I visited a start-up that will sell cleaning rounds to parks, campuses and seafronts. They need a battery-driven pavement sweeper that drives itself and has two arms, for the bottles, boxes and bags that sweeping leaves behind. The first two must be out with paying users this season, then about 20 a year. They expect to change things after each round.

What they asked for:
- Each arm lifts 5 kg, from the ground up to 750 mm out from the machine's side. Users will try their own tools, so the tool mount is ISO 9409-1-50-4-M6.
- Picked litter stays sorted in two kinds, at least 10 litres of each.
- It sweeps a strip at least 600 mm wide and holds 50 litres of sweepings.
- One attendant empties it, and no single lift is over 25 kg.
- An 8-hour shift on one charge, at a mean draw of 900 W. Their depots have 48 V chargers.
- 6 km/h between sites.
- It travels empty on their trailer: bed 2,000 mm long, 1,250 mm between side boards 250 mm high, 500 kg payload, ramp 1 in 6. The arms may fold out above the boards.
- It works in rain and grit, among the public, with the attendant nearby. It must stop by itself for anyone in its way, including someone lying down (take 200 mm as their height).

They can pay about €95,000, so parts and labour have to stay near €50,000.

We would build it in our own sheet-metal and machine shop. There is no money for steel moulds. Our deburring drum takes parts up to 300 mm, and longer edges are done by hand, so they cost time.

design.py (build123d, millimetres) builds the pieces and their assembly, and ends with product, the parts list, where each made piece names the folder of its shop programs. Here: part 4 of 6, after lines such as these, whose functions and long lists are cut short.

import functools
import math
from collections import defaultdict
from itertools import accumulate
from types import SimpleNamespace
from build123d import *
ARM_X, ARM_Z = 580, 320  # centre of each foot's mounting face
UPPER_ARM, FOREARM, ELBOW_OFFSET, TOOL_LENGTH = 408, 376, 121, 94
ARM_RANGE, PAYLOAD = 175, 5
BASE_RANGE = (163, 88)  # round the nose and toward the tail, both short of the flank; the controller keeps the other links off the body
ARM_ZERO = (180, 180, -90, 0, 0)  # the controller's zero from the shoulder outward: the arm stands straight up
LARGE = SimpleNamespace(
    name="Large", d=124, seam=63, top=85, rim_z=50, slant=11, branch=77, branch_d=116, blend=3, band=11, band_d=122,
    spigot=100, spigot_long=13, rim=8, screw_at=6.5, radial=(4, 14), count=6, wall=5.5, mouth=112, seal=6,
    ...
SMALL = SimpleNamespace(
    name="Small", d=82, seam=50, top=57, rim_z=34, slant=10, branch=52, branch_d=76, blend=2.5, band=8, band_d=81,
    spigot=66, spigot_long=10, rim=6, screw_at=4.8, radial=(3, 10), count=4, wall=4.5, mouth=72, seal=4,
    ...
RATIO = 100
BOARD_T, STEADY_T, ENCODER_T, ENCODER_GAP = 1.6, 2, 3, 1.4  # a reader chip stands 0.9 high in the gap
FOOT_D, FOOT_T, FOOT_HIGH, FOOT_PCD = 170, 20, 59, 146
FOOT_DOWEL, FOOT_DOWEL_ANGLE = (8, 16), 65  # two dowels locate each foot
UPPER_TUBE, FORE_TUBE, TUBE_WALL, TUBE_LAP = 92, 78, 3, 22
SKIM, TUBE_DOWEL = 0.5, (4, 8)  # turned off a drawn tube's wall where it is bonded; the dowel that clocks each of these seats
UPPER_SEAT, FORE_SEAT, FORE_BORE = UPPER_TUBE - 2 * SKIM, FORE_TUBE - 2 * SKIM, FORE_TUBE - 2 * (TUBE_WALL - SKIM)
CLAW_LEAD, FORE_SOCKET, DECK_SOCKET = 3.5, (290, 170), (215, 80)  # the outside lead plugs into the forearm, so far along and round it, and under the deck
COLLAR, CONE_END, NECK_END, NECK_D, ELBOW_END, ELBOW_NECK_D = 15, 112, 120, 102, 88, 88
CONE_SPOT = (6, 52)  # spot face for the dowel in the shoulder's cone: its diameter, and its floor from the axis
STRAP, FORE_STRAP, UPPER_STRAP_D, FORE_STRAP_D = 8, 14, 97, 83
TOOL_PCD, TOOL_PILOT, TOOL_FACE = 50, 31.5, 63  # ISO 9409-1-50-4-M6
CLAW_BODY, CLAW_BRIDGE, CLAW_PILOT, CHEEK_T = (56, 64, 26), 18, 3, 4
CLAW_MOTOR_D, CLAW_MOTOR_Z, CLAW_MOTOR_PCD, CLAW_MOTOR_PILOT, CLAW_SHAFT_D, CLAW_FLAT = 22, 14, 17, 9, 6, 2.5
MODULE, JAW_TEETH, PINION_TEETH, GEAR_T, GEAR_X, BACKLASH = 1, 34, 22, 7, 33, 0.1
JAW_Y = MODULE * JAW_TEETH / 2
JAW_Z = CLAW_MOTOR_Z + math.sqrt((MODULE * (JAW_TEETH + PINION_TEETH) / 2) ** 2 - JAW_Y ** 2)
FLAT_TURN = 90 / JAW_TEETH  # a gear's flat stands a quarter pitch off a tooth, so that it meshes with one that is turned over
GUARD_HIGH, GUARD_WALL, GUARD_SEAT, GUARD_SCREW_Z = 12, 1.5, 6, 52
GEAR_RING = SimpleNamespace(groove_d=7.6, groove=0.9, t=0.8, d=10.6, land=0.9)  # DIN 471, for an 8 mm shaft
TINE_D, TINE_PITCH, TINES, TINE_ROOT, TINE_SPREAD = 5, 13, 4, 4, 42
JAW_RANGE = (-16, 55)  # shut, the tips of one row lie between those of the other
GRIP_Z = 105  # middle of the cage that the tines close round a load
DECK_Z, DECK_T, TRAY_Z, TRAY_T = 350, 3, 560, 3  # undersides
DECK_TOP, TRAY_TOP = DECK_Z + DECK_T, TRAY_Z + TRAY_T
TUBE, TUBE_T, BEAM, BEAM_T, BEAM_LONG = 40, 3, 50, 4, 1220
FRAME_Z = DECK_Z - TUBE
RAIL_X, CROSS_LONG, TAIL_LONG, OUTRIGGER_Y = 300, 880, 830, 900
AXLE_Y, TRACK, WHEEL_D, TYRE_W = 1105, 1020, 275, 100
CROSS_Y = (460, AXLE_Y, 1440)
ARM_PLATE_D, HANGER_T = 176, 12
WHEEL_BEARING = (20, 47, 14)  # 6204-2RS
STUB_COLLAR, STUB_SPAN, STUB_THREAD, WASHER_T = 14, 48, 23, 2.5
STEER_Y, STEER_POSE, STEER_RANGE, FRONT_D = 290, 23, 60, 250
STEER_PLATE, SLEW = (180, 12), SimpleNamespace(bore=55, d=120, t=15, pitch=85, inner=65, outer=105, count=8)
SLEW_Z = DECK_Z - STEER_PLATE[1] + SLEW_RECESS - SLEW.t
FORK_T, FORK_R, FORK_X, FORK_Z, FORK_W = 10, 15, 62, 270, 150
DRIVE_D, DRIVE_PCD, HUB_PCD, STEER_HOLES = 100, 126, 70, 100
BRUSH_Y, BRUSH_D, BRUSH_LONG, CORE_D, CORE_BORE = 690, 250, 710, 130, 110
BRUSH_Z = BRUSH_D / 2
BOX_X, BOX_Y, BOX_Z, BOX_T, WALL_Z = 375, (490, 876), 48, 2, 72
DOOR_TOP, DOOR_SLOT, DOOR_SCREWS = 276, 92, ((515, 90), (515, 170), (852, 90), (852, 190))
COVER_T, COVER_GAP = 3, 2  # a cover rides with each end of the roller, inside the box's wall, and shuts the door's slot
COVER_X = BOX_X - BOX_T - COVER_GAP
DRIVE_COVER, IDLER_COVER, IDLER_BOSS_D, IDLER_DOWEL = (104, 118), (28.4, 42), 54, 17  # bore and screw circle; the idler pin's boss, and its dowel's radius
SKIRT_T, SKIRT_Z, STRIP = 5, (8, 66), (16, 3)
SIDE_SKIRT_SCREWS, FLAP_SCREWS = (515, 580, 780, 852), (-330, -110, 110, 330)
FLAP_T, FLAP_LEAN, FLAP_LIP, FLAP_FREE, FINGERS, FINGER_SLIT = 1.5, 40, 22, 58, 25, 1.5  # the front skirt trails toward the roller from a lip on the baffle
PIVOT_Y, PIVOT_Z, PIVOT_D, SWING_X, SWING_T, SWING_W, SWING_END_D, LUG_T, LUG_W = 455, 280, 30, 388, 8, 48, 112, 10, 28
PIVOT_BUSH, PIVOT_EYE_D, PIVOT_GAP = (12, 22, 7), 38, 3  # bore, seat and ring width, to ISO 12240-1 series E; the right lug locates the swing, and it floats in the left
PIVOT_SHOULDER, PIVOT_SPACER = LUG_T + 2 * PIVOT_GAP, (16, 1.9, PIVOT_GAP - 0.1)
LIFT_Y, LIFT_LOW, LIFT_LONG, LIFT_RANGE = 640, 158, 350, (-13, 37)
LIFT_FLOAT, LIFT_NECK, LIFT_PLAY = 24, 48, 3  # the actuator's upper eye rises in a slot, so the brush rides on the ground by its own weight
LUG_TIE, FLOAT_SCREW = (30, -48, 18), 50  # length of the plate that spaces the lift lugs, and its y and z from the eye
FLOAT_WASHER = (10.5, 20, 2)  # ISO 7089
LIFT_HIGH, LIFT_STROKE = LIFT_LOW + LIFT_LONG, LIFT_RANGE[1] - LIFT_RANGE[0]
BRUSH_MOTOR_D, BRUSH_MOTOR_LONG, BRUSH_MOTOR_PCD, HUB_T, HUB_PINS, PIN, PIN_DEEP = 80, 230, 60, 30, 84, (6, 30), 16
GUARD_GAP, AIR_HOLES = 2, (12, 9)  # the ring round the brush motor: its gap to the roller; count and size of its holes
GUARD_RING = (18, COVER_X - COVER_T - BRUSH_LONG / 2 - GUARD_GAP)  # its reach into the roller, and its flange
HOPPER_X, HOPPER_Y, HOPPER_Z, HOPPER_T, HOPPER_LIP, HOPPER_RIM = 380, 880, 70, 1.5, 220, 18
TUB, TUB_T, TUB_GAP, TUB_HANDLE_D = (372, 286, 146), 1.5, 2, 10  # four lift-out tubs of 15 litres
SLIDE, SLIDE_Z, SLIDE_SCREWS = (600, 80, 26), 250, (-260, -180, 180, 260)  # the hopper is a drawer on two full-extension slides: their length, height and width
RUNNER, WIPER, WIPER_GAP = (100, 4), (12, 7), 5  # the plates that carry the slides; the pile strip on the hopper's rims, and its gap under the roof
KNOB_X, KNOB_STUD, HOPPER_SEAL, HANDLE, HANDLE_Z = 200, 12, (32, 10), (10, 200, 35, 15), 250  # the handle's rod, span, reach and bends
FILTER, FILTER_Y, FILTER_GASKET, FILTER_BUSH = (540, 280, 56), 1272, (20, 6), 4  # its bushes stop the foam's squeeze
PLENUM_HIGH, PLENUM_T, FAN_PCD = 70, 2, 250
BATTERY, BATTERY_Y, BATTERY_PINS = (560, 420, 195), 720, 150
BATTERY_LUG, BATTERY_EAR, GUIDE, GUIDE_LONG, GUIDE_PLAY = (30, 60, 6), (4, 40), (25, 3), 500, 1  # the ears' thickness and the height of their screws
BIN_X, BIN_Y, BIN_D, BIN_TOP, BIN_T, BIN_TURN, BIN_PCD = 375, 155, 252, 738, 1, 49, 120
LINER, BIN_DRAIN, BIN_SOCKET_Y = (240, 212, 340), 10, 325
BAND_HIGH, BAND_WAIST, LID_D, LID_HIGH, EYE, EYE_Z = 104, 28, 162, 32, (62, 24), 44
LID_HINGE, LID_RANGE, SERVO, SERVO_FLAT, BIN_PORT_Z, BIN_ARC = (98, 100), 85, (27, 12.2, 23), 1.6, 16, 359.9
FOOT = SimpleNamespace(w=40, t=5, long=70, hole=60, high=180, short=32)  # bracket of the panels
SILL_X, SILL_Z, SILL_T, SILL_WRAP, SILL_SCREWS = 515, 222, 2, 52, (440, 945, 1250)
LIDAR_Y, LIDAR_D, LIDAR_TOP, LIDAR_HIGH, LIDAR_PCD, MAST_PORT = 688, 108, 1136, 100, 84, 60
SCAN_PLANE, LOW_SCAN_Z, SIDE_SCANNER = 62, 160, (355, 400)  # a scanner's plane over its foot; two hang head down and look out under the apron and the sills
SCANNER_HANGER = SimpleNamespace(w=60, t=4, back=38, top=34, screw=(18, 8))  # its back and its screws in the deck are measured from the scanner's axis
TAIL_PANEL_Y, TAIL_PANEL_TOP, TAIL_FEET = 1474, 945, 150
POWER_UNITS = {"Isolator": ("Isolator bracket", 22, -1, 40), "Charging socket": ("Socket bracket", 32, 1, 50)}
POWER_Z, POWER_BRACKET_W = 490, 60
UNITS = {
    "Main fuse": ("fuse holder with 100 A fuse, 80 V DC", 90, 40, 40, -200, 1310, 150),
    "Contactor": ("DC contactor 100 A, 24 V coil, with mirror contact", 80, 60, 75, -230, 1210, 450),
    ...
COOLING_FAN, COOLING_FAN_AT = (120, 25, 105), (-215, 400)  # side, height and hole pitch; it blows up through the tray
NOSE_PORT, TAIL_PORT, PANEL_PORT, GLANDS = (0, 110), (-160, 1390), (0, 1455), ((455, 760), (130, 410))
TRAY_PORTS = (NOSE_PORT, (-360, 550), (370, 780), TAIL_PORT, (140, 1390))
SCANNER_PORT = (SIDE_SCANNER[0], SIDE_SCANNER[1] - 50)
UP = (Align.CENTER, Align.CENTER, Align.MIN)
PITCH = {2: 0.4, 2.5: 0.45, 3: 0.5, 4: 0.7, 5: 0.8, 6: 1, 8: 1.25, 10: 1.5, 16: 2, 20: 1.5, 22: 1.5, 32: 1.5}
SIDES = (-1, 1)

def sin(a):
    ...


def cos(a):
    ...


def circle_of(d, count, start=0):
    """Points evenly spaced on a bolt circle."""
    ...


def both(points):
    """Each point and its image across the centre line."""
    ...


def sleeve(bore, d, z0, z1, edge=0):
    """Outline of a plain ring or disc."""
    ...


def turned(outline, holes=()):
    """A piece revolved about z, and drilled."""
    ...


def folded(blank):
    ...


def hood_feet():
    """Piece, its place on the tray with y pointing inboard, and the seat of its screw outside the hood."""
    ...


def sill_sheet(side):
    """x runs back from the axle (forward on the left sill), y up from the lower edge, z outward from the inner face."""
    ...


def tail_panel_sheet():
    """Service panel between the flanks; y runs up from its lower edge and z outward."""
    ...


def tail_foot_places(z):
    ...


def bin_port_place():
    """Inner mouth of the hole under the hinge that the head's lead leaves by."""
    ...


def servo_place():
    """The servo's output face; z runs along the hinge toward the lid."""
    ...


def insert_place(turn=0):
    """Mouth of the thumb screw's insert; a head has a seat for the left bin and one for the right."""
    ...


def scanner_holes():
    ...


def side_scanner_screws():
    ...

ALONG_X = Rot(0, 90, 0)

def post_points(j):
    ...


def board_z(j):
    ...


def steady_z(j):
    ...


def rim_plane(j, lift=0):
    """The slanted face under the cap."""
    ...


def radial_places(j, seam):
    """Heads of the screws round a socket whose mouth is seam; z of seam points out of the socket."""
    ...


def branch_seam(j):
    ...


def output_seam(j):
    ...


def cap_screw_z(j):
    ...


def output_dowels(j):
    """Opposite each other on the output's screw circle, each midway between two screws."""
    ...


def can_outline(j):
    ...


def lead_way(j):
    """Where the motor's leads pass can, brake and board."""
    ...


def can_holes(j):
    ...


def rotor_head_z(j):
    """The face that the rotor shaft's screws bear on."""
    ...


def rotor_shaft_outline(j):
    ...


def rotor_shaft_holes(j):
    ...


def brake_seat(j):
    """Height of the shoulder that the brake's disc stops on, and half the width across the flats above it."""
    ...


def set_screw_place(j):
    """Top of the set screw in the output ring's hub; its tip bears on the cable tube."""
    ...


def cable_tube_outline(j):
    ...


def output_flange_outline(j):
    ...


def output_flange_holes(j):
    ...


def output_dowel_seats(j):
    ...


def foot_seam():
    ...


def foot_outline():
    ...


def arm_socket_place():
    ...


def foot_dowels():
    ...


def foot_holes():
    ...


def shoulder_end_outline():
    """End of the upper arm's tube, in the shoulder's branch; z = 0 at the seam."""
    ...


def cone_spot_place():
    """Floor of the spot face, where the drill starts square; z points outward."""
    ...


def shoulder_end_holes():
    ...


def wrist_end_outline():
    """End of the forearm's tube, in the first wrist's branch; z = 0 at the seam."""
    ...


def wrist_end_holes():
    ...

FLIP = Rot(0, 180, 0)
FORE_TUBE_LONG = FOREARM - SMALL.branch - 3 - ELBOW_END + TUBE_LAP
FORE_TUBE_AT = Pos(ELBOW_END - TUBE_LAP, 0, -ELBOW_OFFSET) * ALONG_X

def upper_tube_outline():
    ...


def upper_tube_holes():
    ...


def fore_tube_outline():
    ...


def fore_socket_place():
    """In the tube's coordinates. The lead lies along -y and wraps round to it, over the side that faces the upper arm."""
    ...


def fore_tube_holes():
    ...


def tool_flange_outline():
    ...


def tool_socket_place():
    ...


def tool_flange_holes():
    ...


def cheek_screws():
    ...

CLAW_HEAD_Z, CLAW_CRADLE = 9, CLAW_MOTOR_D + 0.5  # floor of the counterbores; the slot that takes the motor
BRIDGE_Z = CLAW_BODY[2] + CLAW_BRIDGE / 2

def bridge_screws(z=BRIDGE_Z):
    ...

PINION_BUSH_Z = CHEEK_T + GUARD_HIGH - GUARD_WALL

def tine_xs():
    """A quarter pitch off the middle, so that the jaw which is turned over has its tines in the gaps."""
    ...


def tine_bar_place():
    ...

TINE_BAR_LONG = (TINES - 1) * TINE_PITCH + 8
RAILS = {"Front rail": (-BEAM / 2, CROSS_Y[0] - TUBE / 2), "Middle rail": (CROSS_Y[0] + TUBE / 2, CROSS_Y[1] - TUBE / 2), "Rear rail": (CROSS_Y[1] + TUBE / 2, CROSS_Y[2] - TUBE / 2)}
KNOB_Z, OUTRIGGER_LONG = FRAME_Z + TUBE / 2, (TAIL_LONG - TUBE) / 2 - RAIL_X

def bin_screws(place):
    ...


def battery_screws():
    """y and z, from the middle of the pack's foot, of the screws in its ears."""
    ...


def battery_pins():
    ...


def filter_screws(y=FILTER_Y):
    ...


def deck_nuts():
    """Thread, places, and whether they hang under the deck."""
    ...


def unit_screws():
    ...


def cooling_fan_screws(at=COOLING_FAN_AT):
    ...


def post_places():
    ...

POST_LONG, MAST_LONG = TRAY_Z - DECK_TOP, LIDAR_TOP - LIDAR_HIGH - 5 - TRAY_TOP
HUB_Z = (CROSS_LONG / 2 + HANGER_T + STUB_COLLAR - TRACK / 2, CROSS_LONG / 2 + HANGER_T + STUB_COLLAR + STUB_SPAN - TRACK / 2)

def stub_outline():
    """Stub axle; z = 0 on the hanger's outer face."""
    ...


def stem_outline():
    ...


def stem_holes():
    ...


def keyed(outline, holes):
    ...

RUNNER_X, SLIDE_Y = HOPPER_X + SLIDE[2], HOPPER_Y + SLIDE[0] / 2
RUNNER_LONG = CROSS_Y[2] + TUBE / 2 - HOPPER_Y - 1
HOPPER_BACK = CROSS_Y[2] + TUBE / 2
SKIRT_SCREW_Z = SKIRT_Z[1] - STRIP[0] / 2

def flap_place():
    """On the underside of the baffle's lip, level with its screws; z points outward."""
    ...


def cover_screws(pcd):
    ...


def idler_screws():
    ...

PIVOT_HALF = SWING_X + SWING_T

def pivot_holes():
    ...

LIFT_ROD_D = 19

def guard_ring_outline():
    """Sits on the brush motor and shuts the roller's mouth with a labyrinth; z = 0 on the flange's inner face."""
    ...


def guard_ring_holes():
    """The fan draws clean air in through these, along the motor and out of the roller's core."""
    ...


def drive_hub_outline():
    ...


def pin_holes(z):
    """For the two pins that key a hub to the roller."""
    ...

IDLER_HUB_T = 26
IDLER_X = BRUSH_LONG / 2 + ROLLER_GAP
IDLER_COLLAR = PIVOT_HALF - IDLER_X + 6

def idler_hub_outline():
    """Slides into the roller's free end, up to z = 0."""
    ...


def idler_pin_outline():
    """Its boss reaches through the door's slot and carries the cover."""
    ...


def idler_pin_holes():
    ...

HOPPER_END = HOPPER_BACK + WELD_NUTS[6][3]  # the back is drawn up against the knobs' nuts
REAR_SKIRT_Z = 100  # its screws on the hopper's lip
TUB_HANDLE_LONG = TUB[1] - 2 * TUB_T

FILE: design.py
def make_right_sill():
    return folded(sill_sheet(1))


def make_tail_panel():
    return folded(tail_panel_sheet())


# ================================================================ turned pieces
def make_can(j):
    return turned(can_outline(j), can_holes(j))


def make_rotor_shaft(j):
    z, flat = brake_seat(j)
    with BuildPart() as shaft:
        add(turned(rotor_shaft_outline(j), rotor_shaft_holes(j)))
        with Locations(*[(s * (flat + 1), 0, z) for s in SIDES]):
            Box(2, j.bearing[0], j.posts[0] + 3, align=UP, mode=Mode.SUBTRACT)
    return shaft.part


def make_output_flange(j):
    return turned(output_flange_outline(j), output_flange_holes(j) + output_dowel_seats(j))


def make_cable_tube(j):
    return turned(cable_tube_outline(j))


def make_foot():
    return turned(foot_outline(), foot_holes())


def make_shoulder_end():
    with BuildPart() as end:
        add(turned(shoulder_end_outline(), shoulder_end_holes()))
        with Locations(cone_spot_place()):
            Cylinder(CONE_SPOT[0] / 2, CONE_SPOT[0], align=UP, mode=Mode.SUBTRACT)
    return end.part


def make_wrist_end():
    return turned(wrist_end_outline(), wrist_end_holes())

def make_upper_tube():
    return turned(upper_tube_outline(), upper_tube_holes())


def make_fore_tube():
    return turned(fore_tube_outline(), fore_tube_holes())


def make_tool_flange():
    return turned(tool_flange_outline(), tool_flange_holes())


def make_stub_axle():
    return turned(stub_outline())


def spacer_outline():
    return sleeve(WHEEL_BEARING[0] + 0.2, 27, 0, STUB_SPAN - 2 * WHEEL_BEARING[2], 0.3)


def make_bearing_spacer():
    return turned(spacer_outline())


def make_stem():
    return keyed(stem_outline(), stem_holes())


def make_drive_hub():
    return keyed(drive_hub_outline(), pin_holes(HUB_T))


def make_guard_ring():
    return turned(guard_ring_outline(), guard_ring_holes())


def make_idler_hub():
    return turned(idler_hub_outline(), pin_holes(IDLER_HUB_T))


def make_idler_pin():
    return turned(idler_pin_outline(), idler_pin_holes())


def make_pivot_shaft():
    return turned(sleeve(0, PIVOT_D, -PIVOT_HALF, PIVOT_HALF), pivot_holes())


def make_rod(d, long):
    return turned(sleeve(0, d, 0, long))


def make_dowel(d, long):
    return turned(sleeve(0, d, 0, long, d / 10))


# ================================================================ how it goes together
X, Y, Z = Vector(1, 0, 0), Vector(0, 1, 0), Vector(0, 0, 1)
CHASSIS, AXES = "chassis", ("base", "shoulder", "elbow", "wrist 1", "wrist 2", "wrist 3")
places, bodies = defaultdict(list), {CHASSIS: []}
joins, joints, couples, drives, loops, tools, stops, cables, wheels = ([] for _ in range(9))


def frame(origin, z, x=None):
    return Location(Plane(origin, x_dir=x, z_dir=z))


def copies(piece, shape):
    return [place * shape for place in places[piece]]


class Group:
    """Pieces that go together in this order. Places and ways are in the coordinates at; a piece comes from the side that way points to."""

    def __init__(self, name, body=CHASSIS, at=Location(), travel=300):
        self.name, self.body, self.at, self.travel, self.steps = name, body, at, travel, []

    def copy(self, piece, place=Location(), body=None):
        places[piece].append(self.at * place)
        name = f"{piece}-{len(places[piece])}"
        bodies.setdefault(body or self.body, []).append(name)
        return name

    def step(self, names, way=Z, travel=None, **more):
        move = {"from": (self.at * Pos(way)).position - self.at.position, "travel": travel or self.travel}
        self.steps.append({"put": names, **(more or (move if self.steps else {}))})
        return names

    def put(self, piece, place=Location(), way=Z, body=None, travel=None, **joined):
        """joined: the kind of join, and the copies that it is made to."""
        name = self.copy(piece, place, body)
        self.step([name], way, travel)
        joins.extend([name, other, kind] for kind, others in joined.items() for other in ([others] if isinstance(others, str) else others))
        return name

    def unit(self, parts, place=Location(), way=Z, travel=None, **more):
        """The parts of one bought unit, each with its body."""
        return self.step([self.copy(piece, place, body) for piece, body in parts], way, travel, **more)

    def screws(self, piece, heads, body=None, travel=None):
        """Each comes down its own z. Screws without a lock nut go in with thread locker; on ABS, with a kind that is made for plastics."""
        ways = defaultdict(list)
        for head in heads:
            ways[tuple(round(v, 4) for v in Plane(head).z_dir)].append(self.copy(piece, head, body))
        return [name for way, names in ways.items() for name in self.step(names, Vector(way), travel)]

    def nuts(self, m, places, on):
        """Weld nuts; each stands on the far side of a sheet."""
        joins.extend([nut, on, "weld"] for nut in self.screws(f"Weld nut M{m}", places, travel=20))

    def stretch(self, piece, place, over, body=None):
        name = self.copy(piece, place, body)
        self.step([name], in_place="opened")
        joins.append([name, over, "press"])  # rubber that grips by its own stretch

    def take(self, other, way=Z, travel=None, path=None):
        self.steps.append({"group": other.name, "steps": other.steps})
        move = {"path": path} if path else {"from": (self.at * Pos(way)).position - self.at.position, "travel": travel or self.travel}
        self.steps.append({"put": ["@" + other.name], **(move if len(self.steps) > 1 else {})})

    def part(self, name, body=None):
        return Group(f"{self.name} {name}", body or self.body, self.at, self.travel)


def hinge(name, on, moves, at, span=None, **more):
    """A hinge about the z of at."""
    joints.append({"name": name, "type": "hinge", "on": on, "moves": moves, "at": at.position, "axis": Plane(at).z_dir, **({"range": span} if span else {}), **more})


def drive(joint, by, rated, peak, speed, brake=False):
    drives.append({"joint": joint, "by": by, "rated": rated, "peak": peak, "speed": speed, "brake": brake})


def cap_screw(m, long):
    return f"Cap screw M{m}x{long}"


def button_screw(m, long):
    return f"Button screw M{m}x{long}"


def heads(points, z, down=False):
    """Screws on a level face; down: their heads hang under it."""
    return [Pos(x, y, z) * (FLIP if down else Location()) for x, y in points]


# ---------------------------------------------------------------- arms
def arm_joint(j, name, at, socket, case, output, span, housing_turns, housing):
    """One module. at: its housing; socket: the seam that its output flange enters; case, output: their bodies."""
    n, rotor, out = j.name, f"{name} rotor", at.inverse() * socket * Pos(0, 0, j.seam)
    module = Group(name, case, at)
    shell = module.put(housing or f"{n} housing")
    core = module.part("drive")
    _, spline, wave = core.step([core.copy(f"{n} reducer ring"), core.copy(f"{n} reducer output", out, output), core.copy(f"{n} reducer input", body=rotor)])
    spinning = module.part("rotor set", rotor)
    shaft = spinning.put(f"{n} rotor shaft")
    magnets = spinning.put(f"{n} rotor", glue=shaft)
    core.take(spinning)
    core.screws(cap_screw(*j.in_screw), heads(circle_of(j.in_pcd, 3), rotor_head_z(j)), rotor)
    # An anvil comes up through the reducer's output, so the gear takes none of the press's force. In a large joint it backs the shaft's foot;
    # in a small one, the wave generator's solid hub, which the shaft is screwed down on.
    inner, _ = core.unit([(f"{n} bearing inner ring", rotor), (f"{n} bearing outer ring", case)], Pos(0, 0, j.bearing_z))
    motor = module.part("motor")
    can = motor.put(f"{n} motor can")
    stator, _ = motor.unit([(f"{n} stator", case), (f"{n} windings", case)], way=-Z)
    motor.put(j.sleeve[0], Pos(*lead_way(j), j.can_top - j.sleeve[2]), press=can)
    core.take(motor)
    core.unit([(f"{n} brake", case), (f"{n} brake disc", rotor)])
    posts = post_points(j)
    core.screws(f"Standoff M3x{j.posts[0]}", heads(posts, j.can_top + j.brake[2]))
    core.put(f"{n} motor encoder ring", body=rotor, glue=shaft)
    module.take(core, -Z)
    module.screws(cap_screw(*j.screw), heads(circle_of(j.pcd, j.bolts, 180 / j.bolts), j.seat_z - j.flange, True))
    hub = module.part("output", output)
    spigot = hub.put(f"{n} output flange", out)
    for x, y in output_dowels(j):  # pressed down to an anvil under the flange's plate
        hub.put(f"{n} output dowel", out * Pos(x, y, j.out_z - j.plate), travel=30, press=spigot)
    hub.put(f"{n} cable tube", out, -Z, glue=spigot)
    module.take(hub, -Z)
    # Flange and output meet degreased, and the screws are tightened crosswise with thread locker. Friction carries the drive's and the brake's torque; the dowels stop a slip in a collision.
    module.screws(f"{n} output screw", [out * p for p in heads(circle_of(j.out_pcd, j.bolts), j.out_z - j.plate, True)], output)
    module.put(f"{n} seal", way=-Z, press=shell)
    module.put(f"{n} driver board", Pos(0, 0, board_z(j)))
    module.screws(f"Standoff M3x{j.posts[1]}", heads(posts, board_z(j) + BOARD_T))
    module.put(f"{n} output encoder ring", body=output)
    module.screws("Set screw M3x4", [set_screw_place(j)], output, 10)
    module.put(f"{n} steady plate", Pos(0, 0, steady_z(j)))
    module.put(f"{n} cap gasket", rim_plane(j).location, glue=shell)
    joins.extend([[stator, can, "glue"], [inner, shaft, "press"]])
    hinge(name, *((output, case) if housing_turns else (case, output)), at, span)
    hinge(rotor, case, rotor, at)
    couples.append({"follows": rotor, "drive": name, "ratio": RATIO if housing_turns else -RATIO, "between": [wave, spline], "unit": True})
    drive(name, [stator, magnets], j.rated, j.peak, j.speed, True)
    return module, shell


def close_joint(arm, j, module):
    """The caps go on last, when the leads have been threaded and plugged in."""
    top = Group(module.name, module.body, module.at, 45)
    top.steps = arm.steps
    cap = top.put(f"{j.name} cap")
    top.screws(cap_screw(3, j.cap_screw), heads(post_points(j), cap_screw_z(j)))
    joins.extend([plug, cap, "press"] for plug in top.screws("Cap plug", heads(post_points(j), j.top), travel=10))


def clock(link, at, along, r, outer):
    """A dowel across a bonded seat; its head lies r from at, on the tube's axis."""
    link.put("Dowel {}x{}".format(*TUBE_DOWEL), frame(Vector(at) + along * (r - TUBE_DOWEL[1]), along), along, travel=20, press=outer)


def couple_on(arm, j, part, seam, way, over, body, band=None):
    """A spigot goes into the socket at seam; countersunk screws hold it, and a rubber band covers them."""
    arm.take(part, Plane(seam).z_dir * way, 900)
    arm.screws(f"Countersunk screw M{j.radial[0]}x{j.radial[1]}", radial_places(j, seam), body, 25)
    arm.stretch(band or f"{j.name} band", seam * Pos(0, 0, -j.band), over, body)


def build_claw(side, arm, at, hand, opened):
    claw = Group(f"{side} claw", hand, at)
    palm = claw.part("body")
    block_ = palm.put("Claw body")
    palm.put("Diamond pin", Pos(0, -TOOL_PCD / 2, 0), -Z, press=block_)
    arm.take(palm, Plane(at).z_dir)
    arm.screws(cap_screw(6, 20), [at * p for p in heads(circle_of(TOOL_PCD, 4, 45), CLAW_HEAD_Z)], hand)
    half, ratio = CLAW_BODY[0] / 2, JAW_TEETH / PINION_TEETH
    mesh = math.degrees(math.atan2(JAW_Y, JAW_Z - CLAW_MOTOR_Z))
    cheek = lambda s: frame((s * half, 0, 0), (s, 0, 0), (0, s, 0))
    motor_at, pinion = cheek(1) * Pos(0, CLAW_MOTOR_Z, 0), f"{side} claw pinion"

    def bushed_cheek(group, s):
        plate = group.put("Claw cheek", cheek(s))
        for y in (-JAW_Y, JAW_Y):
            group.put("Jaw bush", cheek(s) * Pos(y, JAW_Z, 0) * FLIP, -X * s, travel=20, press=plate)
        return group

    geared = bushed_cheek(claw.part("motor"), 1)
    clocked = motor_at * Rot(0, 0, 90 - mesh + 180 / PINION_TEETH + (opened + TINE_SPREAD + 180 - mesh + FLAT_TURN) * ratio)
    motor, spindle = geared.step([geared.copy("Claw motor", motor_at), geared.copy("Claw motor shaft", clocked, pinion)], -X)
    geared.screws("Countersunk screw M3x8", [motor_at * p for p in heads(both([(CLAW_MOTOR_PCD / 2, 0)]), CHEEK_T)])
    geared.put("Claw pinion", clocked * Pos(0, 0, GEAR_X - half), X, pinion, glue=spindle)
    claw.take(geared)
    claw.put("Claw bridge", Pos(0, 0, BRIDGE_Z), -X, travel=100)
    claw.screws("Countersunk screw M3x10", [cheek(1) * p for p in heads(bridge_screws(), CHEEK_T)], travel=30)
    jaws, shafts, names = {}, {}, {1: f"{side} jaw", -1: f"{side} second jaw"}
    for s in SIDES:
        spread = TINE_SPREAD + opened
        jaws[s] = frame((0, s * JAW_Y, JAW_Z), (s, 0, 0), (0, s * sin(spread), cos(spread)))
        jaw = Group(names[s], names[s], at * jaws[s])
        shafts[s] = jaw.put("Jaw shaft")
        tines = [jaw.put("Tine", Pos(0, 0, z), X, weld=shafts[s]) for z in tine_xs()]
        jaw.put("Tine bar", tine_bar_place() * Pos(0, 0, sum(tine_xs()) / TINES - TINE_BAR_LONG / 2), X, weld=tines)
        claw.take(jaw, -X, 100)
        hinge(names[s], hand, names[s], at * jaws[s] * FLIP, [JAW_RANGE[0] - opened, JAW_RANGE[1] - opened] if s > 0 else None)
    claw.take(bushed_cheek(claw.part("cheek"), -1), -X, 40)
    claw.screws("Countersunk screw M3x10", [cheek(-1) * p for p in heads(bridge_screws(), CHEEK_T)], travel=30)
    seat = lambda s, end: jaws[s] * Pos(0, 0, s * end * (GEAR_X + GEAR_T / 2)) * Rot(90 - 90 * s, 0, 0) * Rot(0, 0, -FLAT_TURN) * Pos(0, 0, -GEAR_T / 2)
    geared_ends = ((1, 1), (1, -1), (-1, -1))
    wheel, first, second = (claw.put("Jaw gear", seat(s, end), X * end, names[s], 40) for s, end in geared_ends)
    for s, end in geared_ends:
        claw.put("Gear ring", jaws[s] * Pos(0, 0, s * end * (GEAR_X + GEAR_T + GEAR_RING.t / 2) - GEAR_RING.t / 2), X * end, names[s], 10, snap=shafts[s])
    for s, piece, place in ((1, "Pinion bush", FLIP), (-1, "Lead seal", Location())):
        cover = claw.part(f"guard with {piece.lower()}")
        guard = cover.put("Gear guard", cheek(s))
        cover.put(piece, cheek(s) * Pos(0, CLAW_MOTOR_Z, PINION_BUSH_Z) * place, -X, travel=30, press=guard)
        claw.take(cover, X * s, 30)
        claw.screws(cap_screw(3, 10), [cheek(s) * Pos(0, GUARD_SCREW_Z, CHEEK_T + GUARD_SEAT)], travel=30)
    arm.take(claw, Plane(at).z_dir, 100)
    arm.screws(cap_screw(3, 16), [at * cheek(s) * p for s in SIDES for p in heads(cheek_screws(), CHEEK_T + GUARD_SEAT)], hand, 30)
    hinge(pinion, hand, pinion, at * motor_at)
    couples.append({"follows": pinion, "drive": names[1], "ratio": ratio, "between": [f"Claw pinion-{len(places['Claw pinion'])}", wheel]})
    couples.append({"follows": names[-1], "drive": names[1], "ratio": 1, "between": [second, first]})
    drive(names[1], [motor, spindle], 3, 4.6, 60)
    return block_


def foot_place(s):
    return Pos(s * ARM_X, 0, ARM_Z) * Rot(0, 0, 90 - 90 * s)


def arm_frames(x, q):
    """The six housings, the elbow and the tool flange."""
    wrist = Pos(0, 0, -SMALL.seam - SMALL.branch) * Rot(0, -90, 0)
    base = Pos(x, 0, ARM_Z + FOOT_HIGH + LARGE.seam) * Rot(0, 0, q[0])
    shoulder = base * Pos(LARGE.branch + LARGE.seam, 0, 0) * ALONG_X * Rot(0, 0, q[1])
    third = shoulder * Pos(UPPER_ARM, 0, 0) * Rot(0, 0, 180)
    elbow = third * Rot(0, 0, q[2])
    fourth = elbow * Pos(FOREARM, 0, -ELBOW_OFFSET) * FLIP
    fifth = fourth * Rot(0, 0, q[3]) * wrist
    sixth = fifth * Rot(0, 0, q[4]) * wrist
    return [base, shoulder, third, fourth, fifth, sixth], elbow, sixth * Rot(0, 0, q[5])


def build_arm(side, s, q, opened):
    h, elbow, tool = arm_frames(s * ARM_X, q)
    axes = [f"{side} {name}" for name in AXES]
    link = [CHASSIS] + [f"{side} {name}" for name in ("turret", "upper arm", "forearm", "wrist link 1", "wrist link 2", "hand")]
    foot = foot_place(s)
    seams = [foot * foot_seam(), h[0] * branch_seam(LARGE), elbow * output_seam(LARGE), h[4] * branch_seam(SMALL), h[5] * branch_seam(SMALL), tool * output_seam(SMALL)]
    turns = [(angle - zero + 180) % 360 - 180 for angle, zero in zip(q, (90 - 90 * s, *ARM_ZERO))]
    limits = [sorted((-s * BASE_RANGE[0], s * BASE_RANGE[1]))] + [(-ARM_RANGE, ARM_RANGE)] * 5
    spans = [[end - turn for end in ends] for turn, ends in zip(turns, limits)]
    modules = [arm_joint(LARGE if k < 3 else SMALL, axes[k], h[k], seams[k], *(link[k:k + 2][::-1] if k < 2 else link[k:k + 2]), spans[k], k < 2, "Elbow housing" if k == 2 else None) for k in range(6)]
    arm = Group(f"{side} arm")
    stand = arm.put("Foot", foot)
    for x, y in foot_dowels():
        arm.put("Dowel {}x{}".format(*FOOT_DOWEL), foot * Pos(x, y, 1 - FOOT_DOWEL[1] / 2), -Z, travel=30, press=stand)
    arm.screws("Arm socket", [foot * arm_socket_place()], travel=60)  # it comes on the base's lead, whose plugs pass the tapped hole
    couple_on(arm, LARGE, modules[0][0], seams[0], 1, stand, link[0])
    couple_on(arm, LARGE, modules[1][0], seams[1], 1, modules[0][1], link[1])

    upper = Group(f"{side} upper arm", link[2], h[1], 500)
    upper.take(modules[2][0])
    tube = upper.put("Upper tube", Pos(CONE_END - TUBE_LAP, 0, 0) * ALONG_X, -X, glue=modules[2][1])
    cone = upper.put("Shoulder end", branch_seam(LARGE), -X, glue=tube)
    for x, outer in ((CONE_END - TUBE_LAP / 2, cone), (UPPER_ARM - NECK_END + TUBE_LAP / 2, modules[2][1])):
        clock(upper, (x, 0, 0), -Z, UPPER_SEAT / 2 + 5, outer)
    for x in (CONE_END + 1, UPPER_ARM - NECK_END - STRAP - 1):
        upper.stretch("Upper strap", Pos(x, 0, 0) * ALONG_X, tube)
    couple_on(arm, LARGE, upper, h[1] * branch_seam(LARGE), 1, modules[1][1], link[2], "Shoulder band")

    fore = Group(f"{side} forearm", link[3], elbow, 500)
    bend = fore.put("Elbow")
    tube = fore.put("Fore tube", FORE_TUBE_AT, X, glue=bend)
    fore.put("Wrist end", elbow.inverse() * h[3] * branch_seam(SMALL), X, glue=tube)
    clock(fore, (ELBOW_END - TUBE_LAP / 2, 0, -ELBOW_OFFSET), Z, FORE_SEAT / 2 + 5, bend)
    clock(fore, (ELBOW_END + FORE_TUBE_LONG - 1.5 * TUBE_LAP, 0, -ELBOW_OFFSET), Z, FORE_TUBE / 2, tube)
    for piece in ("Tool socket", "Tool plug"):
        fore.screws(piece, [FORE_TUBE_AT * fore_socket_place()], travel=30)
    for x in (ELBOW_END + 1, FOREARM - SMALL.branch - FORE_STRAP - 3):
        fore.stretch("Fore strap", Pos(x, 0, -ELBOW_OFFSET) * ALONG_X, tube)
    couple_on(arm, LARGE, fore, seams[2], -1, bend, link[3])

    for k, seam in enumerate((h[3] * branch_seam(SMALL), seams[3], seams[4]), 3):
        couple_on(arm, SMALL, modules[k][0], seam, -1, modules[k][1], link[k])
    end = Group(f"{side} tool flange", link[6], tool)
    face = end.put("Tool flange")
    end.screws("Tool socket", [tool_socket_place()], travel=30)
    couple_on(arm, SMALL, end, seams[5], -1, face, link[6])
    claw = tool * Pos(0, 0, -TOOL_LENGTH) * Rot(180, 0, 0)
    for k, (module, _) in enumerate(modules):
        close_joint(arm, LARGE if k < 3 else SMALL, module)
    palm = build_claw(side, arm, claw, link[6], opened)
    arm.screws("Tool plug", [tool * tool_socket_place()], link[6], 15)
    tools.append({"on": palm, "at": (claw * Pos(0, 0, GRIP_Z)).position, "payload_kg": PAYLOAD})
    wire_arm(s, foot, h, elbow, tool, claw, link)
    return arm, [foot * p for p in heads(circle_of(FOOT_PCD, 4, 45), FRAME_Z - ARM_Z, True)]


# ---------------------------------------------------------------- frame and running gear
def upright(x, y=0, z=0):
    """A sheet that stands along the vehicle: its x is the vehicle's y, and its thickness runs toward +x."""
    return frame((x, y, z), X, Y)


def pivot_place(side):
    """The inner face of a pivot lug; z points outward."""
    return frame((side * (PIVOT_HALF + PIVOT_GAP), PIVOT_Y, PIVOT_Z), X * side, Y * side)


def deck_socket_place(side):
    """It looks down, and its plug's lead leaves outward."""
    return frame((side * DECK_SOCKET[0], DECK_SOCKET[1], DECK_Z), -Z, Y * side)


def build_frame(robot):
    weld = Group("frame", travel=600)
    beam = weld.put("Arm beam", Pos(-BEAM_LONG / 2, 0, FRAME_Z - BEAM / 2))
    along = lambda x, y: Pos(x, y, KNOB_Z) * Rot(0, 0, 90)
    last, members, crosses = [beam], [], []
    for (rail, (start, _)), y in zip(RAILS.items(), CROSS_Y):
        rails = [weld.put(rail, along(s * RAIL_X, start), weld=last) for s in SIDES]
        tail = y == CROSS_Y[-1]
        last = [weld.put("Tail tube" if tail else "Cross tube", Pos(-(TAIL_LONG if tail else CROSS_LONG) / 2, y, KNOB_Z), weld=rails)]
        members += rails
        crosses += last
    for s in SIDES:
        weld.put("Arm plate", foot_place(s) * Pos(0, 0, FRAME_Z - ARM_Z), weld=beam)
        weld.put("Hanger", upright(s * (CROSS_LONG + HANGER_T) / 2 - HANGER_T / 2, AXLE_Y, WHEEL_D / 2), X * s, weld=crosses[1])
    outriggers = [weld.put("Outrigger", Pos(s * (RAIL_X + TUBE / 2), OUTRIGGER_Y, KNOB_Z) * Rot(0, 0, 90 - 90 * s), weld=rail) for s, rail in zip(SIDES, members[2:])]
    lugs = [weld.put("Pivot lug", pivot_place(s), -Z, weld=crosses[0]) for s in SIDES]
    weld.put("Steering plate", Pos(0, STEER_Y, DECK_Z - STEER_PLATE[1]), weld=members[:2])
    shroud = weld.part("brush box")
    box = shroud.put("Brush box", Pos(0, 0, FRAME_Z - BOX_T))
    shroud.nuts(5, [frame((s * (BOX_X - BOX_T), y, z), -X * s) for s in SIDES for y, z in DOOR_SCREWS], box)
    shroud.put("Baffle", Pos(0, 0, FRAME_Z - 2 * BOX_T), -Z, weld=box)
    for s in SIDES:  # on a jig that holds them parallel
        shroud.put("Runner", upright(s * (RUNNER_X + RUNNER[1] / 2) - RUNNER[1] / 2, SLIDE_Y, SLIDE_Z), -Z, weld=box)
    weld.take(shroud, -Z)
    floor = weld.part("deck")
    deck = floor.put("Deck", Pos(0, 0, DECK_Z))
    for m, points, under in deck_nuts():
        floor.nuts(m, heads(points, DECK_Z if under else DECK_TOP, under), deck)
    weld.take(floor)
    # Outriggers, cross tube and tail tube all reach over the runners, and carry the hopper.
    joins.extend([[box, tube, "weld"] for tube in members[2:] + crosses[1:] + outriggers] + [[deck, tube, "weld"] for tube in members + crosses + outriggers])
    weld.nuts(6, [frame((s * KNOB_X, HOPPER_BACK, KNOB_Z), Y) for s in SIDES], crosses[-1])
    for x, y in post_places():
        weld.put("Post", Pos(x, y, DECK_TOP), weld=deck)
    for (bracket, *_), place in zip(POWER_UNITS.values(), tail_foot_places(DECK_TOP)):
        weld.put(bracket, place, weld=deck)
    fork = weld.part("lift fork")  # welded on the bench, with a bar through both slots
    tie = fork.put("Lug tie", Pos(LIFT_X, LIFT_Y + LUG_TIE[1], LIFT_HIGH + LUG_TIE[2]))
    for s in SIDES:
        lug = fork.put("Lift lug", upright(LIFT_X + s * ((LIFT_ROD_D + LUG_T) / 2 + LIFT_PLAY) - LUG_T / 2, LIFT_Y, LIFT_HIGH), X * s, weld=tie)
        joins.append([lug, deck, "weld"])
    weld.take(fork)
    for s in SIDES:
        weld.put("Battery guide", frame((-s * GUIDE_LONG / 2, BATTERY_Y + s * (BATTERY[1] / 2 + GUIDE_PLAY), DECK_TOP), Z, X * s), weld=deck)
    for y, z in battery_pins():
        weld.put("Battery lug", upright(BATTERY[0] / 2 + GUIDE_PLAY, BATTERY_Y + y, DECK_TOP + z), weld=deck)
    for y, z in battery_screws():
        near = upright(-BATTERY[0] / 2, BATTERY_Y + y, DECK_TOP + z)
        weld.nuts(8, [near * Pos(0, 0, BATTERY_LUG[2])], weld.put("Battery lug", near, weld=deck))
    clean = weld.part("plenum")
    plenum = clean.put("Plenum", Pos(0, FILTER_Y, DECK_TOP + PLENUM_HIGH - PLENUM_T))
    clean.nuts(5, [Pos(0, FILTER_Y) * p for p in heads(circle_of(FAN_PCD, 4, 45), DECK_TOP + PLENUM_HIGH - PLENUM_T, True)], plenum)
    weld.take(clean)
    joins.append([plenum, deck, "weld"])
    robot.take(weld)
    for s, lug in zip(SIDES, lugs):
        robot.put("Pivot bush", pivot_place(s), X * s, travel=200, press=lug)
    robot.put("Hopper seal", frame((0, HOPPER_BACK, KNOB_Z), Y, X), Y, glue=crosses[-1])
    robot.put("Port grommet", Pos(*NOSE_PORT, DECK_Z), travel=15, snap=deck)
    for x, y in both([SCANNER_PORT]):
        robot.put("Lead grommet", Pos(x, y, DECK_Z), travel=15, snap=deck)
    robot.put("Shaker grommet", Pos(*TAIL_PORT, DECK_TOP + PLENUM_HIGH - PLENUM_T), travel=15, snap=plenum)
    robot.screws("Gland M20", heads(GLANDS, DECK_TOP))
    robot.screws("Nut M20", heads(GLANDS, DECK_Z, True), travel=30)
    robot.screws("Tool socket", [deck_socket_place(s) for s in SIDES], travel=30)
    robot.screws("Socket nut", heads(both([DECK_SOCKET]), DECK_TOP), travel=15)
    robot.screws("Tool plug", [deck_socket_place(s) for s in SIDES], travel=15)


def build_steering(robot):
    turn, axis = "steering", Pos(0, STEER_Y, 0) * Rot(0, 0, STEER_POSE)
    robot.step([robot.copy("Slewing ring outer", Pos(0, STEER_Y, SLEW_Z)), robot.copy("Slewing ring inner", axis * Pos(0, 0, SLEW_Z), turn)], -Z, 400)
    robot.screws(cap_screw(5, 16), [Pos(0, STEER_Y) * p for p in heads(circle_of(SLEW.outer, SLEW.count, 22.5), SLEW_Z + 5.4, True)], travel=400)
    robot.put("Steering stem", axis * Pos(0, 0, FORK_Z + FORK_T), -Z, turn, 400)
    robot.put("Fork", axis * Pos(0, 0, FORK_Z), -Z, turn, 400)
    robot.screws(cap_screw(5, 65), [axis * p for p in heads(circle_of(SLEW.inner, SLEW.count), FORK_Z, True)], turn, 400)
    shaft = axis * Pos(0, 0, DECK_TOP) * Rot(180, 0, 0)
    motor = robot.step([robot.copy("Steering motor", Pos(0, STEER_Y, DECK_TOP) * Rot(180, 0, 0)), robot.copy("Steering motor shaft", shaft, turn)])
    robot.screws(cap_screw(8, 25), [Pos(0, STEER_Y) * p for p in heads(circle_of(STEER_HOLES * math.sqrt(2), 4, 45), DECK_TOP + 10)])
    hinge(turn, CHASSIS, turn, axis, [-STEER_RANGE - STEER_POSE, STEER_RANGE - STEER_POSE])
    drive(turn, motor, 50, 80, 45)
    axle, spin = axis * Pos(0, 0, FRONT_D / 2) * ALONG_X, "front wheel"
    out = Plane(axle).z_dir
    motor = robot.unit([("Wheel drive", turn), ("Wheel drive hub", spin)], axle, out, 200)
    robot.screws(cap_screw(8, 20), [axle * p for p in heads(circle_of(DRIVE_PCD, 4, 45), FORK_X + FORK_T + 10)], turn, 150)
    tyre, _ = robot.unit([("Front tyre", spin), ("Front rim", spin)], axle, -out, 150)
    robot.screws(cap_screw(10, 20), [axle * p for p in heads(circle_of(HUB_PCD, 4, 45), -18, True)], spin, 150)
    hinge(spin, turn, spin, axle)
    drive(spin, motor, 60, 150, 1000, True)
    wheels.append([spin, tyre])
    return axis


def build_rear_wheels(robot):
    for s, side in zip(SIDES, ("left", "right")):
        at, name, out = frame((s * TRACK / 2, AXLE_Y, WHEEL_D / 2), X * s, Y), f"{side} wheel", X * s
        face = at * Pos(0, 0, HUB_Z[0] - STUB_COLLAR)
        robot.put("Stub axle", face, out)
        robot.put("Axle washer", face * Pos(0, 0, -HANGER_T) * FLIP, -out, travel=30)
        robot.put("Axle nut", face * Pos(0, 0, -HANGER_T - WASHER_T) * FLIP, -out, travel=30)
        wheel = Group(name, name, at)
        tyre, rim = wheel.unit([("Rear tyre", name), ("Rear rim", name)])
        _, first = wheel.unit([("Wheel bearing inner ring", CHASSIS), ("Wheel bearing outer ring", name)], Pos(0, 0, HUB_Z[0]), -Z)
        wheel.put("Bearing spacer", Pos(0, 0, HUB_Z[0] + WHEEL_BEARING[2]), body=CHASSIS)
        _, second = wheel.unit([("Wheel bearing inner ring", CHASSIS), ("Wheel bearing outer ring", name)], Pos(0, 0, HUB_Z[1] - WHEEL_BEARING[2]))
        joins.extend([ring, rim, "press"] for ring in (first, second))
        robot.take(wheel, out, 300)
        robot.put("Axle washer", at * Pos(0, 0, HUB_Z[1]), out)
        robot.put("Axle nut", at * Pos(0, 0, HUB_Z[1] + WASHER_T), out)
        robot.put("Hub cap", at, out, name, press=rim)
        hinge(name, CHASSIS, name, frame(at.position, X))
        wheels.append([name, tyre])


def hang_skirt(group, skirt, strip, at, screws, t, side=1, rubber=SKIRT_T, long=16):
    """at: on the outer face of a sheet that is t thick, level with the screws; side: whether its z points outward."""
    layer = lambda start, thick: at * Pos(0, 0, side * (start + thick / 2) - thick / 2)
    facing, out = Location() if side > 0 else FLIP, Plane(at).z_dir * side
    group.put(skirt, layer(0, rubber), out, travel=40)
    group.put(strip, layer(rubber, STRIP[1]), out, travel=40)
    group.screws(button_screw(4, long), [at * Pos(x, 0, side * (rubber + STRIP[1])) * facing for x in screws], travel=40)
    group.screws("Lock nut M4", [at * Pos(x, 0, -side * t) * facing * FLIP for x in screws], travel=15)

def build_sweeper(robot):
    swing, spin, axle = "brush swing", "brush", upright(0, BRUSH_Y, BRUSH_Z)
    door_at = lambda s: upright(s * (BOX_X + BOX_T / 2) - BOX_T / 2)
    door_heads = lambda s: [frame((s * (BOX_X + BOX_T), y, z), X * s) for y, z in DOOR_SCREWS]
    side_skirt = lambda group, s: hang_skirt(group, "Side skirt", "Side strip", upright(s * (BOX_X + BOX_T), 0, SKIRT_SCREW_Z), SIDE_SKIRT_SCREWS, BOX_T, s)
    hang_skirt(robot, "Front skirt", "Cross strip", flap_place(), FLAP_SCREWS, BOX_T, rubber=FLAP_T, long=12)
    robot.put("Brush door", door_at(1), X, travel=200)
    robot.screws(button_screw(5, 10), door_heads(1), travel=100)
    geared, face = Group("brush motor", spin, axle), Pos(0, 0, SWING_X - BRUSH_MOTOR_LONG) * Rot(180, 0, 0)
    motor = geared.unit([("Brush motor", swing), ("Brush motor shaft", spin)], face)
    ring = Pos(0, 0, BRUSH_LONG / 2 + GUARD_GAP)
    geared.put("Guard ring", ring, body=swing, travel=100)
    geared.screws("Set screw M6x20", [ring * Pos(BRUSH_MOTOR_D / 2 + 20, 0, GUARD_RING[1] / 2) * ALONG_X], swing, 40)
    geared.put("Drive cover", Pos(0, 0, COVER_X - COVER_T), body=swing, travel=100)
    geared.screws("Countersunk screw M3x8", heads(cover_screws(DRIVE_COVER[1]), COVER_X), swing, 40)
    hub = geared.put("Drive hub", face * Pos(0, 0, 1), -Z)
    geared.put("Hub washer", face * Pos(0, 0, HUB_T + 1), -Z)
    geared.screws(cap_screw(6, 12), [face * Pos(0, 0, HUB_T + 2.5)])
    for x, y in circle_of(HUB_PINS, 2, 90):
        geared.put("Spring pin", face * Pos(x, y, HUB_T + 1 - PIN_DEEP), -Z, press=hub)
    arms = Group("swing", swing, travel=900)
    shaft = arms.put("Pivot shaft", upright(0, PIVOT_Y, PIVOT_Z))
    arms.put("Idler arm", upright(-PIVOT_HALF, PIVOT_Y, PIVOT_Z), -X, weld=shaft)
    arms.put("Drive arm", upright(SWING_X, PIVOT_Y, PIVOT_Z), X, weld=shaft)
    arms.take(geared, Y)
    arms.screws(cap_screw(6, 20), [axle * p for p in heads(circle_of(BRUSH_MOTOR_PCD, 4, 45), PIVOT_HALF)])
    robot.take(arms, -Z, 400)
    robot.put("Pivot spacer", pivot_place(1) * Pos(0, 0, -PIVOT_GAP), -Z, swing, 100)
    robot.put("Pivot spacer", pivot_place(1) * Pos(0, 0, LUG_T + PIVOT_GAP - PIVOT_SPACER[2]), X, swing, 100)
    robot.screws("Pivot screw", [frame((s * PIVOT_HALF, PIVOT_Y, PIVOT_Z), X * s) for s in SIDES], swing, 200)
    side_skirt(robot, 1)

    # The roller goes in and comes out at the left side, ahead of the rear wheel, with the sill off; idler plate, door and cover come off as one.
    robot.put("Brush roller", axle, -X, spin)
    idler = Group("idler hub", spin, axle)
    plug = idler.put("Idler hub", Pos(0, 0, -IDLER_X))
    _, outer = idler.unit([("Wheel bearing inner ring", swing), ("Wheel bearing outer ring", spin)], Pos(0, 0, IDLER_COLLAR - PIVOT_HALF), -Z)
    joins.append([outer, plug, "press"])
    idler.put("Roller seal", Pos(0, 0, -IDLER_X), glue=plug)
    for x, y in circle_of(HUB_PINS, 2, 90):
        idler.put("Spring pin", Pos(x, y, IDLER_HUB_T - PIN_DEEP - IDLER_X), press=plug)
    robot.take(idler, -X, 200)
    door, plate_at = Group("left door"), upright(-PIVOT_HALF - SWING_T, PIVOT_Y, PIVOT_Z)
    pin = door.put("Idler pin", axle * Pos(0, 0, -PIVOT_HALF), body=swing)
    door.put("Dowel 6x14", axle * Pos(IDLER_DOWEL, 0, -PIVOT_HALF - 6), -X, swing, 30, press=pin)
    door.put("Idler cover", axle * Pos(0, 0, -COVER_X), X, swing, 100)
    door.screws("Countersunk screw M3x8", [axle * p for p in heads(cover_screws(IDLER_COVER[1]), COVER_T - COVER_X)], swing, 60)
    leaf = door.part("leaf")
    leaf.put("Brush door", door_at(-1))
    side_skirt(leaf, -1)
    door.take(leaf, -X, 100)
    door.put("Idler plate", plate_at, -X, swing, 100)
    door.screws(cap_screw(10, 20), [axle * p for p in heads([(0, 0)], -PIVOT_HALF - SWING_T, True)], swing)
    robot.take(door, -X, 300)
    robot.screws(button_screw(5, 10), door_heads(-1), travel=100)
    robot.screws(cap_screw(8, 16), [plate_at * p for p in heads(idler_screws(), 0, True)], swing, 100)
    hinge("brush swing", CHASSIS, swing, upright(0, PIVOT_Y, PIVOT_Z))
    hinge(spin, swing, spin, axle)
    drive(spin, motor, 12, 25, 3300)

    eye = frame((LIFT_X, LIFT_Y, LIFT_HIGH), -Z, -X)
    motor = robot.unit([("Lift actuator", "lift case"), ("Lift rod", "lift rod")], eye, path=[(0, 0, -35), (13, 0, 0), (0, 0, -500)])
    robot.screws("Lift screw", [frame((PIVOT_HALF, LIFT_Y, LIFT_LOW), X)], swing, 200)
    clevis = frame((LIFT_X - FLOAT_SCREW / 2, LIFT_Y, LIFT_HIGH), X)
    robot.screws("Washer M10", [frame((LIFT_X + s * (FLOAT_SCREW / 2 - FLOAT_WASHER[2]), LIFT_Y, LIFT_HIGH), X * s) for s in SIDES], "lift case", 30)
    pin, = robot.screws("Float screw", [clevis], "lift case", 200)
    robot.screws("Lock nut M8", [clevis * FLIP], "lift case", 30)
    joints.append({"name": "brush float", "type": "turn-slide", "on": CHASSIS, "moves": "lift case", "at": eye.position, "axis": Z, "about": X, "range": (0, LIFT_FLOAT), "holds_by": "load"})
    stops.extend({"joint": "brush float.slide", "at": end, "between": [pin, "Lift lug-1"]} for end in (0, LIFT_FLOAT))
    joints.append({"name": "brush lift", "type": "slide", "on": "lift case", "moves": "lift rod", "at": eye.position, "axis": Z, "range": LIFT_RANGE, "after": {"brush float.slide": 0}})
    loops.append({"between": ["lift rod", swing], "at": (LIFT_X, LIFT_Y, LIFT_LOW), "axis": X})
    stops.extend({"joint": "brush lift", "at": end, "between": motor} for end in LIFT_RANGE)
    drive("brush lift", motor, 750, 1000, 12)


LIFT_X = PIVOT_HALF + 0.5 + LIFT_ROD_D / 2


def build_dust_path(robot):
    """Air runs from the brush over the hopper, up through filter and plenum, and out through fan and tail panel. The filter is changed from below, with the hopper out."""
    fan = Pos(0, FILTER_Y, DECK_TOP + PLENUM_HIGH)
    motor = robot.unit([("Fan", CHASSIS), ("Fan impeller", "fan")], fan)
    robot.screws(button_screw(5, 10), [fan * p for p in heads(circle_of(FAN_PCD, 4, 45), 3)])
    hinge("fan", CHASSIS, "fan", fan)
    drive("fan", motor, 0.6, 1.5, 18000)
    pack, top = Group("filter"), DECK_Z - FILTER_BUSH
    panel = pack.put("Filter", Pos(0, FILTER_Y, top - FILTER[2]))
    pack.put("Filter gasket", Pos(0, FILTER_Y, top), glue=panel)
    pack.put("Filter shaker", Pos(0, FILTER_Y, top))
    pack.screws(cap_screw(4, 12), heads(both([(36, FILTER_Y)]), top + 4))
    robot.take(pack, -Z, 150)
    robot.screws(cap_screw(5, 70), heads(filter_screws(), top - FILTER[2], True), travel=150)


def build_hopper(robot):
    """A drawer: with both knobs out it runs back level by its whole length, to the slides' stops, and the tubs lift out one by one."""
    stroke, undone = SLIDE[0] / 2, {f"{side} knob": 360 * KNOB_STUD / PITCH[6] for side in ("left", "right")}
    row = lambda x, way: [frame((x, SLIDE_Y + y, SLIDE_Z), way) for y in SLIDE_SCREWS]

    def slide(name, on, at, between, **after):
        joints.append({"name": name, "type": "slide", "on": on, "moves": name, "at": at.position, "axis": Y, "range": (0, stroke), "after": {**undone, **after}})
        stops.extend({"joint": name, "at": end, "between": between} for end in (0, stroke))

    hopper = Group("hopper", "hopper")
    box = hopper.put("Hopper", Pos(0, 0, HOPPER_Z))
    hopper.put("Hopper handle", Pos(0, HOPPER_END + HOPPER_T, HANDLE_Z), Y, weld=box)
    for s in SIDES:
        hopper.put("Hopper wiper", Pos(s * (HOPPER_X + HOPPER_T + HOPPER_RIM / 2), HOPPER_Y + RUNNER_LONG, FRAME_Z - BOX_T - WIPER_GAP), glue=box)
    hang_skirt(hopper, "Rear skirt", "Cross strip", frame((0, HOPPER_Y, REAR_SKIRT_Z), -Y, X), FLAP_SCREWS, HOPPER_T)
    for s, side in zip(SIDES, ("left", "right")):
        at, name = frame((s * (HOPPER_X + SLIDE[2] / 2), SLIDE_Y, SLIDE_Z), X * s, Y), f"{side} slide"
        fixed, beam, moving = hopper.step([hopper.copy("Slide rail", at, CHASSIS), hopper.copy("Slide beam", at, name), hopper.copy("Slide rail", at * FLIP)], X * s, 100)
        hopper.screws(button_screw(5, 10), row(s * (HOPPER_X - HOPPER_T), -X * s), travel=100)
        slide(name, CHASSIS, at, [fixed, beam], **({"hopper": stroke} if s < 0 else {}))
    slide("hopper", name, at, [beam, moving])
    for k, (x, y) in enumerate(both([((TUB[0] + TUB_GAP) / 2, HOPPER_END - (n + 0.5) * (TUB[1] + TUB_GAP)) for n in (0, 1)])):
        tub = Group(f"tub {k + 1}", "hopper", Pos(x, y, HOPPER_Z + HOPPER_T))
        pan = tub.put("Tub")
        tub.put("Tub handle", frame((0, -TUB_HANDLE_LONG / 2, TUB[2] - TUB_HANDLE_D), Y), weld=pan)
        hopper.take(tub)
        joins.append([pan, box, "rests"])
    robot.take(hopper, Y, 700)
    robot.screws(button_screw(5, 12), [head for s in SIDES for head in row(s * (RUNNER_X + RUNNER[1]), X * s)], travel=100)
    for s, (name, turns) in zip(SIDES, undone.items()):
        seat = frame((s * KNOB_X, HOPPER_END + HOPPER_T, KNOB_Z), Y)
        robot.screws("Star knob", [seat], name)
        joints.append({"name": name, "type": "screw", "on": CHASSIS, "moves": name, "at": seat.position, "axis": Y, "pitch": PITCH[6], "range": (0, turns), "comes_out": True})


def build_side_scanners(robot):
    for side, (x, y) in zip(("left", "right"), both([SIDE_SCANNER])):
        unit = Group(f"{side} scanner", at=Pos(x, y, LOW_SCAN_Z + SCAN_PLANE))
        unit.put("Scanner hanger")
        unit.put("Scanner", FLIP, -Z)
        unit.screws(button_screw(4, 10), [Pos(thread["at"] + Z * SCANNER_HANGER.t) for thread in scanner_holes()], travel=30)
        robot.take(unit, -Z, 300)
    robot.screws(button_screw(5, 10), heads(side_scanner_screws(), DECK_TOP), travel=30)


def build_tray(robot):
    for piece, (_, m, side, _) in POWER_UNITS.items():
        seat = frame((side * TAIL_FEET, TAIL_PANEL_Y - SILL_T, POWER_Z), Y)
        robot.put(piece, seat, Y, travel=100)
        robot.put(f"Nut M{m}", seat * Pos(0, 0, -FOOT.t) * FLIP, -Y, travel=50)
    weld = Group("tray", travel=700)
    tray = weld.put("Tray", Pos(0, 0, TRAY_Z))
    weld.nuts(5, heads(unit_screws(), TRAY_Z, True), tray)
    mast_at = frame((0, LIDAR_Y, TRAY_TOP), -X, Z)
    mast = weld.put("Mast", mast_at, weld=tray)
    weld.put("Lidar plate", Pos(0, LIDAR_Y, TRAY_TOP + MAST_LONG), weld=mast)
    for piece, place, _ in hood_feet():
        weld.put(piece, place, weld=tray)
    for place in tail_foot_places(TRAY_TOP):
        weld.put("Tail foot", place, weld=tray)
    lidar = weld.put("Lidar", Pos(0, LIDAR_Y, LIDAR_TOP - LIDAR_HIGH))
    weld.screws(cap_screw(4, 12), [Pos(0, LIDAR_Y) * p for p in heads(circle_of(LIDAR_PCD, 3, 90), TRAY_TOP + MAST_LONG, True)], travel=100)
    weld.stretch("Lidar collar", Pos(0, LIDAR_Y, LIDAR_TOP - LIDAR_HIGH - 4), lidar)
    weld.put("Cooling fan", Pos(*COOLING_FAN_AT, TRAY_TOP))
    weld.screws(cap_screw(4, 35), heads(cooling_fan_screws(), TRAY_TOP + COOLING_FAN[1]), travel=60)
    weld.screws("Lock nut M4", heads(cooling_fan_screws(), TRAY_Z, True), travel=15)
    weld.screws("Bin socket", heads(both([(BIN_X, BIN_SOCKET_Y)]), TRAY_TOP), travel=30)
    weld.screws("Socket nut", heads(both([(BIN_X, BIN_SOCKET_Y)]), TRAY_Z, True), travel=15)
    weld.put("Hood tape", Pos(0, 0, TRAY_TOP), glue=tray)
    robot.take(weld)
    robot.screws(button_screw(8, 16), heads(post_places(), TRAY_TOP))
    robot.put("Battery", Pos(0, BATTERY_Y, DECK_TOP), -X)  # it slides out when the left flank is off
    robot.screws(cap_screw(8, 20), [frame((-BATTERY[0] / 2 - BATTERY_EAR[0], BATTERY_Y + y, DECK_TOP + z), -X) for y, z in battery_screws()])
    for x, y in TRAY_PORTS:
        robot.put("Port grommet", Pos(x, y, TRAY_Z), travel=15, snap=tray)
    robot.put("Lead grommet", Pos(*PANEL_PORT, TRAY_Z), travel=15, snap=tray)
    robot.put("Lead grommet", frame((0, LIDAR_Y + TUBE / 2 - TUBE_T, TRAY_TOP + MAST_PORT), Y), Y, travel=15, snap=mast)
    for name, (*_, x, y, _) in UNITS.items():
        robot.put(name, Pos(x, y, TRAY_TOP))
    robot.screws(button_screw(5, 12), heads(unit_screws(), TRAY_TOP + 3))


# ---------------------------------------------------------------- bodywork
def build_bin(robot, side, at):
    robot.screws("Bin plug", [bin_socket_place(at)], travel=15)  # under the flank's top, by a hand through the bin's hole; it is parted only to renew the head
    can = Group(f"{side} bin", at=Pos(at.position), travel=600)
    wall = can.put("Bin wall")
    floor = can.put("Bin floor", can.at.inverse() * at * Pos(0, 0, DECK_TOP - BIN_TOP), -Z, weld=wall)
    robot.take(can)
    robot.screws(button_screw(5, 10), heads(bin_screws(at), DECK_TOP + 2))
    robot.put("Bin liner", Pos(at.position.X, BIN_Y, DECK_TOP + 2), rests=floor)


def bin_socket_place(at):
    return Pos(at.position.X, BIN_SOCKET_Y, TRAY_TOP)


def build_bin_head(robot, side, at):
    top, lid, seat = Group(f"{side} bin head", at=at), f"{side} lid", Pos(at.position) * insert_place()
    head = top.put("Bin head")
    top.screws("Insert M4x8", [at.inverse() * seat], travel=20)
    top.put("Bin eye", Pos(0, -BIN_D / 2 - 2, EYE_Z) * Rot(90, 0, 0), -Y, glue=head)
    top.put("Bin grommet", bin_port_place(), Y, travel=15, snap=head)
    top.put("Bin lid", body=lid)
    top.put("Dowel 4x40", Pos(-40, *LID_HINGE) * ALONG_X, -X, glue=head)
    motor = top.unit([("Lid servo", CHASSIS), ("Lid servo shaft", lid)], servo_place(), X)
    joins.extend([[motor[0], head, "glue"], [f"Insert M4x8-{len(places['Insert M4x8'])}", head, "press"]])  # the insert is melted in
    robot.take(top)
    robot.screws("Thumb screw", [seat * Pos(0, 0, BIN_T + 0.4)], travel=20)
    hinge(lid, CHASSIS, lid, at * servo_place(), [0, LID_RANGE])
    drive(lid, motor, 0.12, 0.18, 300)


def on_plastic(group, long, seats, travel):
    """M5 screws with large washers, which spread the load on a formed panel."""
    group.screws("Large washer", seats, travel=travel)
    group.screws(button_screw(5, long), [seat * Pos(0, 0, 1) for seat in seats], travel=travel)
